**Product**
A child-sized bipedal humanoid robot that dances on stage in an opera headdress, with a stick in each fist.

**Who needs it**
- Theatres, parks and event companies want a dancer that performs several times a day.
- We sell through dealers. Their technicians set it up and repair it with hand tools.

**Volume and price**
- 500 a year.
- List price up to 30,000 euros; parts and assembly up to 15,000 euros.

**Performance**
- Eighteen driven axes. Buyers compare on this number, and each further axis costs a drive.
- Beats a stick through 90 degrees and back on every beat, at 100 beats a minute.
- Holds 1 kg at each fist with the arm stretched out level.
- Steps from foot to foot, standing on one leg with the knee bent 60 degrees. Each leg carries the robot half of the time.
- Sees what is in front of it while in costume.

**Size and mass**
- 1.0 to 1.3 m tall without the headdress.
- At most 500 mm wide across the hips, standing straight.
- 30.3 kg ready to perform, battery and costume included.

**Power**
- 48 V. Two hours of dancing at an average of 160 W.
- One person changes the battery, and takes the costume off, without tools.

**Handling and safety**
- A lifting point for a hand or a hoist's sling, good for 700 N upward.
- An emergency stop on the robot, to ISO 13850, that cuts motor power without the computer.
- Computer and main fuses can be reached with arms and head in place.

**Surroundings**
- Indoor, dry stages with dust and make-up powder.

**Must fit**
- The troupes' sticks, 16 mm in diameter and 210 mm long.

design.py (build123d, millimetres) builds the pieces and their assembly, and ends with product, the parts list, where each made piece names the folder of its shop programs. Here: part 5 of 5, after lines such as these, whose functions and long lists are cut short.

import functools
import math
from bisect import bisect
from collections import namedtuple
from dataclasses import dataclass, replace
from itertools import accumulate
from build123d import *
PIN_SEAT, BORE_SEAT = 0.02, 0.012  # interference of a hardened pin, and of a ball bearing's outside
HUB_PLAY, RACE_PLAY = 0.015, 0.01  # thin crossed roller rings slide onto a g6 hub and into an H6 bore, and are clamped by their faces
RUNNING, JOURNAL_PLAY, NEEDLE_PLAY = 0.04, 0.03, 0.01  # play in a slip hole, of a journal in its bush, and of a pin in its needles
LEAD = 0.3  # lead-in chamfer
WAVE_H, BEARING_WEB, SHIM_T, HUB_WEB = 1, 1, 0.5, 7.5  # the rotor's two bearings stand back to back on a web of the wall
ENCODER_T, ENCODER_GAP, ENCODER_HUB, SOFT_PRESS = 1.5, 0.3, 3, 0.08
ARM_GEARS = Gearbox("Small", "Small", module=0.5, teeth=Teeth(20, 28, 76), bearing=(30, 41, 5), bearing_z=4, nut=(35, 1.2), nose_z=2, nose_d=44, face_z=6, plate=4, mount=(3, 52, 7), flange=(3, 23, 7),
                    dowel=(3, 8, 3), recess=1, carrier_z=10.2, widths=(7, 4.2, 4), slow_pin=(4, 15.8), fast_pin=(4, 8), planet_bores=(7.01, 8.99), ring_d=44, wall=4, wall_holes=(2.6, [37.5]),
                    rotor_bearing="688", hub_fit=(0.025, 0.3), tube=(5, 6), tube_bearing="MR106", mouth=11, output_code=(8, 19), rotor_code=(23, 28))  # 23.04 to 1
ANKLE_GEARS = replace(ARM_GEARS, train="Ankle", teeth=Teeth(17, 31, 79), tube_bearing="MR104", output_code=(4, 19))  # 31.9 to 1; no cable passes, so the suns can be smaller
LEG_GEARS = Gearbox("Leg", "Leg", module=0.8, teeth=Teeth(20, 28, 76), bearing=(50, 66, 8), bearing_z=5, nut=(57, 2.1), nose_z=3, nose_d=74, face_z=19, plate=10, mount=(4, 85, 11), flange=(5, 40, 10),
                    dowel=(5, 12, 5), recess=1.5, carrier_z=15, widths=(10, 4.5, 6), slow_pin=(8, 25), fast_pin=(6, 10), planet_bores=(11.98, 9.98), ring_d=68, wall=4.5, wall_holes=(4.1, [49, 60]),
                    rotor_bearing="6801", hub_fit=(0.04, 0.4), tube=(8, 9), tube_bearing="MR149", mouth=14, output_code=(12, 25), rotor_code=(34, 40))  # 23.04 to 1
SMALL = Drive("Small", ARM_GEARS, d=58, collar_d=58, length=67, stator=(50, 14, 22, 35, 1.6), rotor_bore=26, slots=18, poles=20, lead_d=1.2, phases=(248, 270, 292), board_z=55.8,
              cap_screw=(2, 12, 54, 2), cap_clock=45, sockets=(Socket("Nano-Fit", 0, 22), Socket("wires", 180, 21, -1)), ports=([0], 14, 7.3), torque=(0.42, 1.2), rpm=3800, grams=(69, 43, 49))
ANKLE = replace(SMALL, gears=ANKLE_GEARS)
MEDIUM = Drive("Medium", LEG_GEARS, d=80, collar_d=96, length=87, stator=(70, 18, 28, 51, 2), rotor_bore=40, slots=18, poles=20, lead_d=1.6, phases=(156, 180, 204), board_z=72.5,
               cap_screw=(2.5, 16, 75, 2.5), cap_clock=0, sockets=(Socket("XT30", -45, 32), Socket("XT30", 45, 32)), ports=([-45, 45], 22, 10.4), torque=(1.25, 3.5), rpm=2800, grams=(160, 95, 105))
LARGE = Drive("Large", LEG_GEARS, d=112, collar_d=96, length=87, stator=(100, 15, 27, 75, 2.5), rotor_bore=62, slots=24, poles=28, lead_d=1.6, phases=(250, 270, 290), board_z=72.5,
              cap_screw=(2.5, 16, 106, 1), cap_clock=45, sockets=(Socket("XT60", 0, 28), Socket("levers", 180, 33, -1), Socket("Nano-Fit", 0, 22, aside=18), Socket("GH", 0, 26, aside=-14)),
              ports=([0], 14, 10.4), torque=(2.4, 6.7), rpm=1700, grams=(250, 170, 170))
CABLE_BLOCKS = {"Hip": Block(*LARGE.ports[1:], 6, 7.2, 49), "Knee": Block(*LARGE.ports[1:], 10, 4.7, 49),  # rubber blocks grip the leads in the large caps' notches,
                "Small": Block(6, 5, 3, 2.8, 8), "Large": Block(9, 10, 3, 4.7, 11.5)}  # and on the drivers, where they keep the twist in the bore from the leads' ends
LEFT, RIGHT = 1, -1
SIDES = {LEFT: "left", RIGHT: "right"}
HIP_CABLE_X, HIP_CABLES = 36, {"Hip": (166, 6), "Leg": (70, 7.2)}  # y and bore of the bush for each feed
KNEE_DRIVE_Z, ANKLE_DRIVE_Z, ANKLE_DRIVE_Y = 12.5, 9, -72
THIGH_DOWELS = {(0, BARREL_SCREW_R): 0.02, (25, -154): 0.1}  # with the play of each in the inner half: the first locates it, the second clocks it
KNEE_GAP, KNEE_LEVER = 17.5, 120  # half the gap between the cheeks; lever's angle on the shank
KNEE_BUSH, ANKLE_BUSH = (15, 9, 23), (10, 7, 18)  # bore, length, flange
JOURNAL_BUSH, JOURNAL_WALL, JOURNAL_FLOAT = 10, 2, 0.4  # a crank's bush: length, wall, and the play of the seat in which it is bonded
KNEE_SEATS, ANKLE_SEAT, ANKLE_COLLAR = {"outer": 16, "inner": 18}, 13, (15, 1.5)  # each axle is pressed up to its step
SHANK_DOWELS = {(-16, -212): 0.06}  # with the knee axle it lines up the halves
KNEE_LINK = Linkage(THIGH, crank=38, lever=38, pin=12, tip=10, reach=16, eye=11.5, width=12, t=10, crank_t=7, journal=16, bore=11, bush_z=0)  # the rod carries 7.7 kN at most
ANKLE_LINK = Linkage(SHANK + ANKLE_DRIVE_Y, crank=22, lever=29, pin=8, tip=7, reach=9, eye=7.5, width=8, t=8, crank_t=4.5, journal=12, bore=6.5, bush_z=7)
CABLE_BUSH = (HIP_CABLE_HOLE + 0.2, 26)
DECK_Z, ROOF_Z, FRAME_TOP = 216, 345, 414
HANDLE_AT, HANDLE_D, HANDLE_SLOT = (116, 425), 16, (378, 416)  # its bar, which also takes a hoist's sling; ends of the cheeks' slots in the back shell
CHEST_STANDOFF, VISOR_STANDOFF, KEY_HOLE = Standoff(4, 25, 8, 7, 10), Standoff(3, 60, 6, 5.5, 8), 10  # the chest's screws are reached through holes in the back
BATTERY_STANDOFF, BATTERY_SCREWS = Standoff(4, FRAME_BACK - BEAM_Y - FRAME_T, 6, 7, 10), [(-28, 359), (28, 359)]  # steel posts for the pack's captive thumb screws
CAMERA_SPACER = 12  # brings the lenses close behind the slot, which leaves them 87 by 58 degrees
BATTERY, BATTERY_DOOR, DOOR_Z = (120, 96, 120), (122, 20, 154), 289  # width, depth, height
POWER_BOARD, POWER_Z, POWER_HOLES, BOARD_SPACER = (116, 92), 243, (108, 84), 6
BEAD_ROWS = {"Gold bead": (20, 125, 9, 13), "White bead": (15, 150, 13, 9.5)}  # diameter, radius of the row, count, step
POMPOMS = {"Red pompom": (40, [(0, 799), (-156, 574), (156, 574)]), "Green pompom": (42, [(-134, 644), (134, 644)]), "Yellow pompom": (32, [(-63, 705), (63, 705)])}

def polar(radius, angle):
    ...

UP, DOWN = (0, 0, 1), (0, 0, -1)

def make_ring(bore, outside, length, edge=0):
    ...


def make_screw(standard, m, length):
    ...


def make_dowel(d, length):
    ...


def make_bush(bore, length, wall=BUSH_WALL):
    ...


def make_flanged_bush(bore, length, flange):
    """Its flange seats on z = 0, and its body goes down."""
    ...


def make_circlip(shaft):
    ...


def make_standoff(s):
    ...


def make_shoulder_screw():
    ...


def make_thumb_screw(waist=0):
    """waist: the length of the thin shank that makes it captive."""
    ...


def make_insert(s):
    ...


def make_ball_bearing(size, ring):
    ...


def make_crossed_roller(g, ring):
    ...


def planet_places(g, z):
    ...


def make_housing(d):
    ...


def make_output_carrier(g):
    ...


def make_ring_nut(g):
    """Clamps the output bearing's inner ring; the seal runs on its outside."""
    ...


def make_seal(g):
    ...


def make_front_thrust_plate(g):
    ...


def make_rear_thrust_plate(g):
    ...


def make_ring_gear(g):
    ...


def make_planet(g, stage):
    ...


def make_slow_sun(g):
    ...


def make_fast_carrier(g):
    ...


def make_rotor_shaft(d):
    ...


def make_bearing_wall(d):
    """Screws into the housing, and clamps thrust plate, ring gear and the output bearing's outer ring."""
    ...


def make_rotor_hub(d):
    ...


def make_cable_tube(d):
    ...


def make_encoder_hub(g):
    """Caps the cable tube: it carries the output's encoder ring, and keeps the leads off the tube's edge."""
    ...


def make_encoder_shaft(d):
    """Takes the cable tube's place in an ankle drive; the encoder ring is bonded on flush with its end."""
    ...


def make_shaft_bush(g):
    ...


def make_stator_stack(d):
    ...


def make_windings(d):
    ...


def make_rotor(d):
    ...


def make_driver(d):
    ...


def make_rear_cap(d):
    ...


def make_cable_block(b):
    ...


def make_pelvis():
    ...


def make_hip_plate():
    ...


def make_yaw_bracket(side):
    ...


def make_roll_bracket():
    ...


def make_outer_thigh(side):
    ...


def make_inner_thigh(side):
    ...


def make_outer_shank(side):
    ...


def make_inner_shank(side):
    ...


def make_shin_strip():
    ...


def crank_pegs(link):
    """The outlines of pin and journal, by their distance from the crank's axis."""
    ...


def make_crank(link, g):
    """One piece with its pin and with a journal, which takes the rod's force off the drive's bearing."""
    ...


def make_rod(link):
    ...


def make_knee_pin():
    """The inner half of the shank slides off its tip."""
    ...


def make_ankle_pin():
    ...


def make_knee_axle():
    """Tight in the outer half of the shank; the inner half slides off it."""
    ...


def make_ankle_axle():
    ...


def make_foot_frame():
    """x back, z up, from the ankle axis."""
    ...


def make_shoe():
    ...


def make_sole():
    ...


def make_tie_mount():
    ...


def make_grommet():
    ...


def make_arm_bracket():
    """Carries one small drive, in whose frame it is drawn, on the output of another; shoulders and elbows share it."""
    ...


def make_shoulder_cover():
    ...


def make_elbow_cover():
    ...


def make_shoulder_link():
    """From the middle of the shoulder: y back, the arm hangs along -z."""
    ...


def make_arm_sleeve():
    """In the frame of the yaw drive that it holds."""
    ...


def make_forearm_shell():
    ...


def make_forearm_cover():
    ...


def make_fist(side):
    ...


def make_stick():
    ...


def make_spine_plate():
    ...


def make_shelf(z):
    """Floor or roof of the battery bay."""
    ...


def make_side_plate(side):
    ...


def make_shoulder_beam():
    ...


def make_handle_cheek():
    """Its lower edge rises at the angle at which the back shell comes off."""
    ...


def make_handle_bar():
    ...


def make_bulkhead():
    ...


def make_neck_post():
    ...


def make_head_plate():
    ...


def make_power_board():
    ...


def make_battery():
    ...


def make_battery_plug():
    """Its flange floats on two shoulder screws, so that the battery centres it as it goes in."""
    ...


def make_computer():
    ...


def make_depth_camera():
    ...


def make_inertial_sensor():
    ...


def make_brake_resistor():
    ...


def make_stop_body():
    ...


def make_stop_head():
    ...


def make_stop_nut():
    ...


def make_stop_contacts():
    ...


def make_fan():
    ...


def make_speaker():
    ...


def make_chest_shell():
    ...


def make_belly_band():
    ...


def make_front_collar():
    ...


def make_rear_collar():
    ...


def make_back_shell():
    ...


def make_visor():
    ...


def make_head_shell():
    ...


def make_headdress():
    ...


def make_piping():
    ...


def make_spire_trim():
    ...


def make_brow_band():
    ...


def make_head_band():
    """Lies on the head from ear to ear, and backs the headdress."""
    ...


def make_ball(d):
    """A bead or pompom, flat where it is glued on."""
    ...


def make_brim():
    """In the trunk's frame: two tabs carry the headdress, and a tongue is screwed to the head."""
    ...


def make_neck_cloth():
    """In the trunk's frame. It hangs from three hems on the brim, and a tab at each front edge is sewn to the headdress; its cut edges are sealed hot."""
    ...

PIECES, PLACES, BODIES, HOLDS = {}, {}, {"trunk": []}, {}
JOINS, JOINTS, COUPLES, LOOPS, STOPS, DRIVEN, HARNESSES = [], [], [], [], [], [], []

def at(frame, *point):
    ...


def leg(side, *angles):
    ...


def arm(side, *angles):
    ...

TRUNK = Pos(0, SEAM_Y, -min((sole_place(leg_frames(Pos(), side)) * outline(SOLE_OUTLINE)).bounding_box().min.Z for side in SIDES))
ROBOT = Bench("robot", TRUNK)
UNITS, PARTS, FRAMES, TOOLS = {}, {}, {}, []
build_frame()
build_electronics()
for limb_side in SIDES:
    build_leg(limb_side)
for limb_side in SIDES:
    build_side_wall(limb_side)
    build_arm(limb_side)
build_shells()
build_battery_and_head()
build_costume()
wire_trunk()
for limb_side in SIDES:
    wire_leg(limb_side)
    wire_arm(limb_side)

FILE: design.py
def tolerances():
    """The seats and dowel holes that are held closer than their process holds by itself."""
    sized = lambda size, *rounds: [{"at": [d / 2, 0, z], "size": size} for d, z in rounds]
    features = {f"{g.name} output carrier": sized("js6", (g.bearing[0] - HUB_PLAY, g.bearing_z + 2)) +
                [{"at": at(p, (g.slow_pin[0] - PIN_SEAT) / 2, 0, -3), "size": "JS6", "position": 0.02} for p in planet_places(g, g.carrier_z)] for g in (ARM_GEARS, LEG_GEARS)}
    features |= {f"{d.name} housing": sized("JS6", (d.gears.bearing[1] + RACE_PLAY, d.gears.bearing_z + 2)) for d in (SMALL, MEDIUM, LARGE)}
    features |= {f"{g.train} slow planet": sized("JS6", (g.planet_bores[0], 3)) for g in (ARM_GEARS, ANKLE_GEARS)}
    features |= {"Knee axle": sized("js6", (KNEE_SEATS["outer"], 8), (KNEE_SEATS["inner"], -8)), "Ankle axle": sized("js6", (ANKLE_SEAT, 0))}
    features |= {f"{title} crank": [{"at": [x, corners[1][0] / 2, -link.crank_t - 4], "size": "js7"} for x, corners in crank_pegs(link).items()] for title, link in (("Knee", KNEE_LINK), ("Ankle", ANKLE_LINK))}
    pins = {"thigh": [(*p, 3) for p in THIGH_DOWELS], "shank": [*[(*p, 3) for p in SHANK_DOWELS], (0, 0, 10), (*polar(KNEE_LINK.lever, KNEE_LEVER), 10)]}
    bores = {("thigh", "outer"): (0, 0, KNEE_DRIVE_Z + 14), ("thigh", "inner"): (0, 0, 5), ("shank", "outer"): (0, ANKLE_DRIVE_Y, ANKLE_DRIVE_Z + 4), ("shank", "inner"): (0, ANKLE_DRIVE_Y, 12)}  # of drive and journal
    features |= {f"{name.title()} {half} {limb}": [{"at": [x, y, side * to * z], "position": zone} for places, zone in ((pins[limb], 0.03), ([bores[limb, half]], 0.06)) for x, y, z in places]
                 for side, name in SIDES.items() for half, to in (("outer", 1), ("inner", -1)) for limb in pins}
    return {piece: {"features": listed} for piece, listed in features.items()}


def copies(piece, shape):
    return [place * shape for place in PLACES[piece]]


if __name__ == "__main__":
    assembly = Compound(children=[
        *copies("Pelvis", make_pelvis()),  # Pelvis
        *copies("Medium housing", make_housing(MEDIUM)),  # Medium housing
        *copies("Leg output carrier", make_output_carrier(LEG_GEARS)),  # Leg output carrier
        *copies("Leg ring nut", make_ring_nut(LEG_GEARS)),  # Leg ring nut
        *copies("Leg front thrust plate", make_front_thrust_plate(LEG_GEARS)),  # Leg front thrust plate
        *copies("Leg rear thrust plate", make_rear_thrust_plate(LEG_GEARS)),  # Leg rear thrust plate
        *copies("Leg encoder hub", make_encoder_hub(LEG_GEARS)),  # Leg encoder hub
        *copies("Leg cable tube", make_cable_tube(LARGE)),  # Leg cable tube
        *copies("Leg ring gear", make_ring_gear(LEG_GEARS)),  # Leg ring gear
        *copies("Leg slow planet", make_planet(LEG_GEARS, "slow")),  # Leg slow planet
        *copies("Leg fast carrier", make_fast_carrier(LEG_GEARS)),  # Leg fast carrier
        *copies("Leg slow sun", make_slow_sun(LEG_GEARS)),  # Leg slow sun
        *copies("Leg fast planet", make_planet(LEG_GEARS, "fast")),  # Leg fast planet
        *copies("Leg bearing wall", make_bearing_wall(LARGE)),  # Leg bearing wall
        *copies("Leg rotor shaft", make_rotor_shaft(LARGE)),  # Leg rotor shaft
        *copies("Medium rotor hub", make_rotor_hub(MEDIUM)),  # Medium rotor hub
        *copies("Medium driver board", make_driver(MEDIUM)),  # Medium driver board
        *copies("Medium rear cap", make_rear_cap(MEDIUM)),  # Medium rear cap
        *copies("Hip plate", make_hip_plate()),  # Hip plate
        *copies("Spine plate", make_spine_plate()),  # Spine plate
        *copies("Battery deck", make_shelf(DECK_Z)),  # Battery deck
        *copies("Bulkhead", make_bulkhead()),  # Bulkhead
        *copies("Battery roof", make_shelf(ROOF_Z)),  # Battery roof
        *copies("Neck post", make_neck_post()),  # Neck post
        *copies("Power board", make_power_board()),  # Power board
        *copies("Large housing", make_housing(LARGE)),  # Large housing
        *copies("Large rotor hub", make_rotor_hub(LARGE)),  # Large rotor hub
        *copies("Large driver board", make_driver(LARGE)),  # Large driver board
        *copies("Left yaw bracket", make_yaw_bracket(LEFT)),  # Left yaw bracket
        *copies("Roll bracket", make_roll_bracket()),  # Roll bracket
        *copies("Knee rod", make_rod(KNEE_LINK)),  # Knee rod
        *copies("Small housing", make_housing(SMALL)),  # Small housing
        *copies("Small output carrier", make_output_carrier(ARM_GEARS)),  # Small output carrier
        *copies("Small ring nut", make_ring_nut(ARM_GEARS)),  # Small ring nut
        *copies("Small front thrust plate", make_front_thrust_plate(ARM_GEARS)),  # Small front thrust plate
        *copies("Small rear thrust plate", make_rear_thrust_plate(ARM_GEARS)),  # Small rear thrust plate
        *copies("Small encoder hub", make_encoder_hub(ARM_GEARS)),  # Small encoder hub
        *copies("Small cable tube", make_cable_tube(SMALL)),  # Small cable tube
        *copies("Small ring gear", make_ring_gear(ARM_GEARS)),  # Small ring gear
        *copies("Small slow planet", make_planet(ARM_GEARS, "slow")),  # Small slow planet
        *copies("Small fast carrier", make_fast_carrier(ARM_GEARS)),  # Small fast carrier
        *copies("Small slow sun", make_slow_sun(ARM_GEARS)),  # Small slow sun
        *copies("Small fast planet", make_planet(ARM_GEARS, "fast")),  # Small fast planet
        *copies("Small bearing wall", make_bearing_wall(SMALL)),  # Small bearing wall
        *copies("Small rotor shaft", make_rotor_shaft(SMALL)),  # Small rotor shaft
        *copies("Small rotor hub", make_rotor_hub(SMALL)),  # Small rotor hub
        *copies("Small driver board", make_driver(SMALL)),  # Small driver board
        *copies("Small rear cap", make_rear_cap(SMALL)),  # Small rear cap
        *copies("Ankle shaft bush", make_shaft_bush(ANKLE_GEARS)),  # Ankle shaft bush
        *copies("Ankle encoder shaft", make_encoder_shaft(ANKLE)),  # Ankle encoder shaft
        *copies("Ankle ring gear", make_ring_gear(ANKLE_GEARS)),  # Ankle ring gear
        *copies("Ankle slow planet", make_planet(ANKLE_GEARS, "slow")),  # Ankle slow planet
        *copies("Ankle fast carrier", make_fast_carrier(ANKLE_GEARS)),  # Ankle fast carrier
        *copies("Ankle slow sun", make_slow_sun(ANKLE_GEARS)),  # Ankle slow sun
        *copies("Ankle fast planet", make_planet(ANKLE_GEARS, "fast")),  # Ankle fast planet
        *copies("Ankle rotor shaft", make_rotor_shaft(ANKLE)),  # Ankle rotor shaft
        *copies("Ankle rod", make_rod(ANKLE_LINK)),  # Ankle rod
        *copies("Foot frame", make_foot_frame()),  # Foot frame
        *copies("Ankle axle", make_ankle_axle()),  # Ankle axle
        *copies("Sole", make_sole()),  # Sole
        *copies("Shoe", make_shoe()),  # Shoe
        *copies("Left outer shank", make_outer_shank(LEFT)),  # Left outer shank
        *copies("Left inner shank", make_inner_shank(LEFT)),  # Left inner shank
        *copies("Knee axle", make_knee_axle()),  # Knee axle
        *copies("Ankle crank", make_crank(ANKLE_LINK, ARM_GEARS)),  # Ankle crank
        *copies("Shin strip", make_shin_strip()),  # Shin strip
        *copies("Left outer thigh", make_outer_thigh(LEFT)),  # Left outer thigh
        *copies("Left inner thigh", make_inner_thigh(LEFT)),  # Left inner thigh
        *copies("Knee crank", make_crank(KNEE_LINK, LEG_GEARS)),  # Knee crank
        *copies("Hip cable block", make_cable_block(CABLE_BLOCKS["Hip"])),  # Hip cable block
        *copies("Knee cable block", make_cable_block(CABLE_BLOCKS["Knee"])),  # Knee cable block
        *copies("Small cable block", make_cable_block(CABLE_BLOCKS["Small"])),  # Small cable block
        *copies("Large cable block", make_cable_block(CABLE_BLOCKS["Large"])),  # Large cable block
        *copies("Large rear cap", make_rear_cap(LARGE)),  # Large rear cap
        *copies("Right yaw bracket", make_yaw_bracket(RIGHT)),  # Right yaw bracket
        *copies("Right outer shank", make_outer_shank(RIGHT)),  # Right outer shank
        *copies("Right inner shank", make_inner_shank(RIGHT)),  # Right inner shank
        *copies("Right outer thigh", make_outer_thigh(RIGHT)),  # Right outer thigh
        *copies("Right inner thigh", make_inner_thigh(RIGHT)),  # Right inner thigh
        *copies("Left side plate", make_side_plate(LEFT)),  # Left side plate
        *copies("Shoulder bracket", make_arm_bracket()),  # Shoulder bracket
        *copies("Shoulder cover", make_shoulder_cover()),  # Shoulder cover
        *copies("Shoulder link", make_shoulder_link()),  # Shoulder link
        *copies("Arm sleeve", make_arm_sleeve()),  # Arm sleeve
        *copies("Elbow bracket", make_arm_bracket()),  # Elbow bracket
        *copies("Elbow cover", make_elbow_cover()),  # Elbow cover
        *copies("Forearm shell", make_forearm_shell()),  # Forearm shell
        *copies("Forearm cover", make_forearm_cover()),  # Forearm cover
        *copies("Left fist", make_fist(LEFT)),  # Left fist
        *copies("Stick", make_stick()),  # Stick
        *copies("Right side plate", make_side_plate(RIGHT)),  # Right side plate
        *copies("Right fist", make_fist(RIGHT)),  # Right fist
        *copies("Chest shell", make_chest_shell()),  # Chest shell
        *copies("Belly band", make_belly_band()),  # Belly band
        *copies("Front collar", make_front_collar()),  # Front collar
        *copies("Back shell", make_back_shell()),  # Back shell
        *copies("Rear collar", make_rear_collar()),  # Rear collar
        *copies("Head plate", make_head_plate()),  # Head plate
        *copies("Head shell", make_head_shell()),  # Head shell
        *copies("Visor", make_visor()),  # Visor
        *copies("Headdress", make_headdress()),  # Headdress
        *copies("Brow band", make_brow_band()),  # Brow band
        *copies("Neck cloth", make_neck_cloth()),  # Neck cloth
        *copies("Head band", make_head_band()),  # Head band
        *copies("Brim", make_brim()),  # Brim
        *copies("Piping", make_piping()),  # Piping
        *copies("Spire trim", make_spire_trim()),  # Spire trim
        *copies("Shoulder beam", make_shoulder_beam()),  # Shoulder beam
        *copies("Handle cheek", make_handle_cheek()),  # Handle cheek
        *copies("Handle bar", make_handle_bar()),  # Handle bar
        *copies("Knee pin", make_knee_pin()),  # Knee pin
        *copies("Ankle pin", make_ankle_pin()),  # Ankle pin
        *copies("Leg crossed roller outer ring", make_crossed_roller(LEG_GEARS, "outer")),  # Leg crossed roller outer ring
        *copies("Leg crossed roller inner ring", make_crossed_roller(LEG_GEARS, "inner")),  # Leg crossed roller inner ring
        *copies("Planet pin 8x25", make_dowel(*LEG_GEARS.slow_pin)),  # Planet pin 8x25
        *copies("Dowel pin 5x12", make_dowel(5, 12)),  # Dowel pin 5x12
        *copies("Needle bearing HK0810", make_ring(8 + NEEDLE_PLAY, 12, 10, LEAD)),  # Needle bearing HK0810
        *copies("Needle bearing HK0606", make_ring(6 + NEEDLE_PLAY, 10, 6, LEAD)),  # Needle bearing HK0606
        *copies("Planet pin 6x10", make_dowel(*LEG_GEARS.fast_pin)),  # Planet pin 6x10
        *copies("Leg wave washer", make_ring(17, 20.6, WAVE_H)),  # Leg wave washer
        *copies("Bearing 6801 outer ring", make_ball_bearing("6801", "outer")),  # Bearing 6801 outer ring
        *copies("Bearing 6801 inner ring", make_ball_bearing("6801", "inner")),  # Bearing 6801 inner ring
        *copies("Medium motor rotor", make_rotor(MEDIUM)),  # Medium motor rotor
        *copies("Leg rotor encoder ring", make_ring(*LEG_GEARS.rotor_code, ENCODER_T)),  # Leg rotor encoder ring
        *copies("Medium motor stator", make_stator_stack(MEDIUM)),  # Medium motor stator
        *copies("Medium motor windings", make_windings(MEDIUM)),  # Medium motor windings
        *copies("Leg output encoder ring", make_ring(*LEG_GEARS.output_code, ENCODER_T)),  # Leg output encoder ring
        *copies("Leg output seal", make_seal(LEG_GEARS)),  # Leg output seal
        *copies("Leg shim", make_ring(12.05, 14, SHIM_T)),  # Leg shim
        *copies("Hip cable bush", make_ring(HIP_CABLES["Hip"][1], *CABLE_BUSH, 0.8)),  # Hip cable bush
        *copies("Leg cable bush", make_ring(HIP_CABLES["Leg"][1], *CABLE_BUSH, 0.8)),  # Leg cable bush
        *copies("Inertial sensor", make_inertial_sensor()),  # Inertial sensor
        *copies("Dowel pin 4x16", make_dowel(4, 16)),  # Dowel pin 4x16
        *copies("Tie mount", make_tie_mount()),  # Tie mount
        *copies("Depth camera", make_depth_camera()),  # Depth camera
        *copies("Computer", make_computer()),  # Computer
        *copies("Board spacer", make_ring(3.2, 6, BOARD_SPACER)),  # Board spacer
        *copies("Camera spacer", make_ring(3.2, 6, CAMERA_SPACER)),  # Camera spacer
        *copies("Battery plug", make_battery_plug()),  # Battery plug
        *copies("Shoulder screw", make_shoulder_screw()),  # Shoulder screw
        *copies("Braking resistor", make_brake_resistor()),  # Braking resistor
        *copies("Fan", make_fan()),  # Fan
        *copies("Speaker", make_speaker()),  # Speaker
        *copies("Large motor rotor", make_rotor(LARGE)),  # Large motor rotor
        *copies("Large motor stator", make_stator_stack(LARGE)),  # Large motor stator
        *copies("Large motor windings", make_windings(LARGE)),  # Large motor windings
        *copies("Bush 12x10", make_bush(12, 10)),  # Bush 12x10
        *copies("Journal bush 16", make_bush(KNEE_LINK.journal, JOURNAL_BUSH, JOURNAL_WALL)),  # Journal bush 16
        *copies("Journal bush 12", make_bush(ANKLE_LINK.journal, JOURNAL_BUSH, JOURNAL_WALL)),  # Journal bush 12
        *copies("Flanged bush 15x9", make_flanged_bush(*KNEE_BUSH)),  # Flanged bush 15x9
        *copies("Circlip 12", make_circlip(12)),  # Circlip 12
        *copies("Small crossed roller outer ring", make_crossed_roller(ARM_GEARS, "outer")),  # Small crossed roller outer ring
        *copies("Small crossed roller inner ring", make_crossed_roller(ARM_GEARS, "inner")),  # Small crossed roller inner ring
        *copies("Dowel pin 4x12", make_dowel(4, 12)),  # Dowel pin 4x12
        *copies("Dowel pin 4x8", make_dowel(4, 8)),  # Dowel pin 4x8
        *copies("Planet pin 4x15.8", make_dowel(*ARM_GEARS.slow_pin)),  # Planet pin 4x15.8
        *copies("Dowel pin 3x8", make_dowel(3, 8)),  # Dowel pin 3x8
        *copies("Needle cage", make_ring(4 + NEEDLE_PLAY, 7, 7, LEAD)),  # Needle cage
        *copies("Small wave washer", make_ring(12.8, 15.6, WAVE_H)),  # Small wave washer
        *copies("Bearing 688 outer ring", make_ball_bearing("688", "outer")),  # Bearing 688 outer ring
        *copies("Bearing 688 inner ring", make_ball_bearing("688", "inner")),  # Bearing 688 inner ring
        *copies("Small motor rotor", make_rotor(SMALL)),  # Small motor rotor
        *copies("Small rotor encoder ring", make_ring(*ARM_GEARS.rotor_code, ENCODER_T)),  # Small rotor encoder ring
        *copies("Small motor stator", make_stator_stack(SMALL)),  # Small motor stator
        *copies("Small motor windings", make_windings(SMALL)),  # Small motor windings
        *copies("Small output encoder ring", make_ring(*ARM_GEARS.output_code, ENCODER_T)),  # Small output encoder ring
        *copies("Small output seal", make_seal(ARM_GEARS)),  # Small output seal
        *copies("Small shim", make_ring(8.05, 10, SHIM_T)),  # Small shim
        *copies("Ankle output encoder ring", make_ring(*ANKLE_GEARS.output_code, ENCODER_T)),  # Ankle output encoder ring
        *copies("Bush 8x8", make_bush(8, 8)),  # Bush 8x8
        *copies("Flanged bush 10x7", make_flanged_bush(*ANKLE_BUSH)),  # Flanged bush 10x7
        *copies("Circlip 8", make_circlip(8)),  # Circlip 8
        *copies("Bearing 684 outer ring", make_ball_bearing("684", "outer")),  # Bearing 684 outer ring
        *copies("Bearing 684 inner ring", make_ball_bearing("684", "inner")),  # Bearing 684 inner ring
        *copies("Bearing MR104 outer ring", make_ball_bearing("MR104", "outer")),  # Bearing MR104 outer ring
        *copies("Bearing MR104 inner ring", make_ball_bearing("MR104", "inner")),  # Bearing MR104 inner ring
        *copies("Bearing MR106 outer ring", make_ball_bearing("MR106", "outer")),  # Bearing MR106 outer ring
        *copies("Bearing MR106 inner ring", make_ball_bearing("MR106", "inner")),  # Bearing MR106 inner ring
        *copies("Bearing MR149 outer ring", make_ball_bearing("MR149", "outer")),  # Bearing MR149 outer ring
        *copies("Bearing MR149 inner ring", make_ball_bearing("MR149", "inner")),  # Bearing MR149 inner ring
        *copies("Grommet", make_grommet()),  # Grommet
        *copies("Stop button body", make_stop_body()),  # Stop button body
        *copies("Stop button head", make_stop_head()),  # Stop button head
        *copies("Stop button nut", make_stop_nut()),  # Stop button nut
        *copies("Stop button contacts", make_stop_contacts()),  # Stop button contacts
        *copies("Insert M4", make_insert(CHEST_STANDOFF)),  # Insert M4
        *copies("Standoff M4", make_standoff(CHEST_STANDOFF)),  # Standoff M4
        *copies("Insert M3", make_insert(VISOR_STANDOFF)),  # Insert M3
        *copies("Standoff M3", make_standoff(VISOR_STANDOFF)),  # Standoff M3
        *copies("Battery", make_battery()),  # Battery
        *copies("Captive thumb screw", make_thumb_screw(BATTERY_DOOR[1])),  # Captive thumb screw
        *copies("Battery post", make_standoff(BATTERY_STANDOFF)),  # Battery post
        *copies("Thumb screw", make_thumb_screw()),  # Thumb screw
        *copies("Gold bead", make_ball(BEAD_ROWS["Gold bead"][0])),  # Gold bead
        *copies("White bead", make_ball(BEAD_ROWS["White bead"][0])),  # White bead
        *copies("Red pompom", make_ball(POMPOMS["Red pompom"][0])),  # Red pompom
        *copies("Green pompom", make_ball(POMPOMS["Green pompom"][0])),  # Green pompom
        *copies("Yellow pompom", make_ball(POMPOMS["Yellow pompom"][0])),  # Yellow pompom
        *copies("Cap screw M2.5x16", make_screw("ISO4762", 2.5, 16)),  # Cap screw M2.5x16
        *copies("Cap screw M4x14", make_screw("ISO4762", 4, 14)),  # Cap screw M4x14
        *copies("Countersunk screw M4x12", make_screw("ISO10642", 4, 12)),  # Countersunk screw M4x12
        *copies("Cap screw M3x8", make_screw("ISO4762", 3, 8)),  # Cap screw M3x8
        *copies("Cap screw M5x35", make_screw("ISO4762", 5, 35)),  # Cap screw M5x35
        *copies("Countersunk screw M4x16", make_screw("ISO10642", 4, 16)),  # Countersunk screw M4x16
        *copies("Countersunk screw M3x10", make_screw("ISO10642", 3, 10)),  # Countersunk screw M3x10
        *copies("Cap screw M3x12", make_screw("ISO4762", 3, 12)),  # Cap screw M3x12
        *copies("Cap screw M3x16", make_screw("ISO4762", 3, 16)),  # Cap screw M3x16
        *copies("Cap screw M5x12", make_screw("ISO4762", 5, 12)),  # Cap screw M5x12
        *copies("Cap screw M5x16", make_screw("ISO4762", 5, 16)),  # Cap screw M5x16
        *copies("Cap screw M2x12", make_screw("ISO4762", 2, 12)),  # Cap screw M2x12
        *copies("Cap screw M4x20", make_screw("ISO4762", 4, 20)),  # Cap screw M4x20
        *copies("Countersunk screw M5x14", make_screw("ISO10642", 5, 14)),  # Countersunk screw M5x14
        *copies("Countersunk screw M2x5", make_screw("ISO10642", 2, 5)),  # Countersunk screw M2x5
        *copies("Countersunk screw M3x8", make_screw("ISO10642", 3, 8)),  # Countersunk screw M3x8
        *copies("Cap screw M3x6", make_screw("ISO4762", 3, 6)),  # Cap screw M3x6
        *copies("Cap screw M4x10", make_screw("ISO4762", 4, 10)),  # Cap screw M4x10
        *copies("Cap screw M3x20", make_screw("ISO4762", 3, 20)),  # Cap screw M3x20
        *copies("Cap screw M3x30", make_screw("ISO4762", 3, 30)),  # Cap screw M3x30
        *copies("Cap screw M5x20", make_screw("ISO4762", 5, 20)),  # Cap screw M5x20
        *copies("Countersunk screw M3x12", make_screw("ISO10642", 3, 12)),  # Countersunk screw M3x12
    ])
    product = {
        "name": "bipedal humanoid robot",
        "yearly": 500,
        "pieces": PIECES,
        "bodies": BODIES,
        "joins": JOINS,
        "joints": JOINTS,
        "loops": LOOPS,
        "stops": STOPS,
        "couples": COUPLES,
        "drives": DRIVEN,
        "tools": TOOLS,
        "harnesses": HARNESSES,
        "order": ROBOT.steps,
        "balances": True,
        "tolerances": tolerances(),
        "spec": {"grams": 30300, "volts": 48, "watts": 160, "run_hours": 2,
                 "loads": [{"on": PARTS["handle"], "newtons": 700, "way": list(UP), "at": at(TRUNK, 0, *HANDLE_AT)}]},  # a hoist catches it with twice its weight
        "show": [
            {"move": {**arm("left", 50, -5, -35, 30), **arm("right", 60, -45, 25, 70)}, "seconds": 1.2},
            {"move": {**arm("left", -10, 42, -55, -40), **arm("right", 10, -42, 55, 40), **leg("left", 12, 8, 36, 34, -15)}, "seconds": 1.2},
            {"move": {**arm("left", 50, -5, -35, 30), **arm("right", 60, -45, 25, 70), **leg("left", 0, 0, 0, 0, 0)}, "seconds": 1.2},
            {"move": {**arm("left", 20, 0, 0, 20), **arm("right", 0, 10, 0, 0), **leg("right", 12, 8, 36, 34, -15)}, "seconds": 1.2},
            {"move": {**arm("left", 0, 0, 0, 0), **arm("right", 0, 0, 0, 0), **leg("right", 0, 0, 0, 0, 0)}, "seconds": 1.2}],
    }
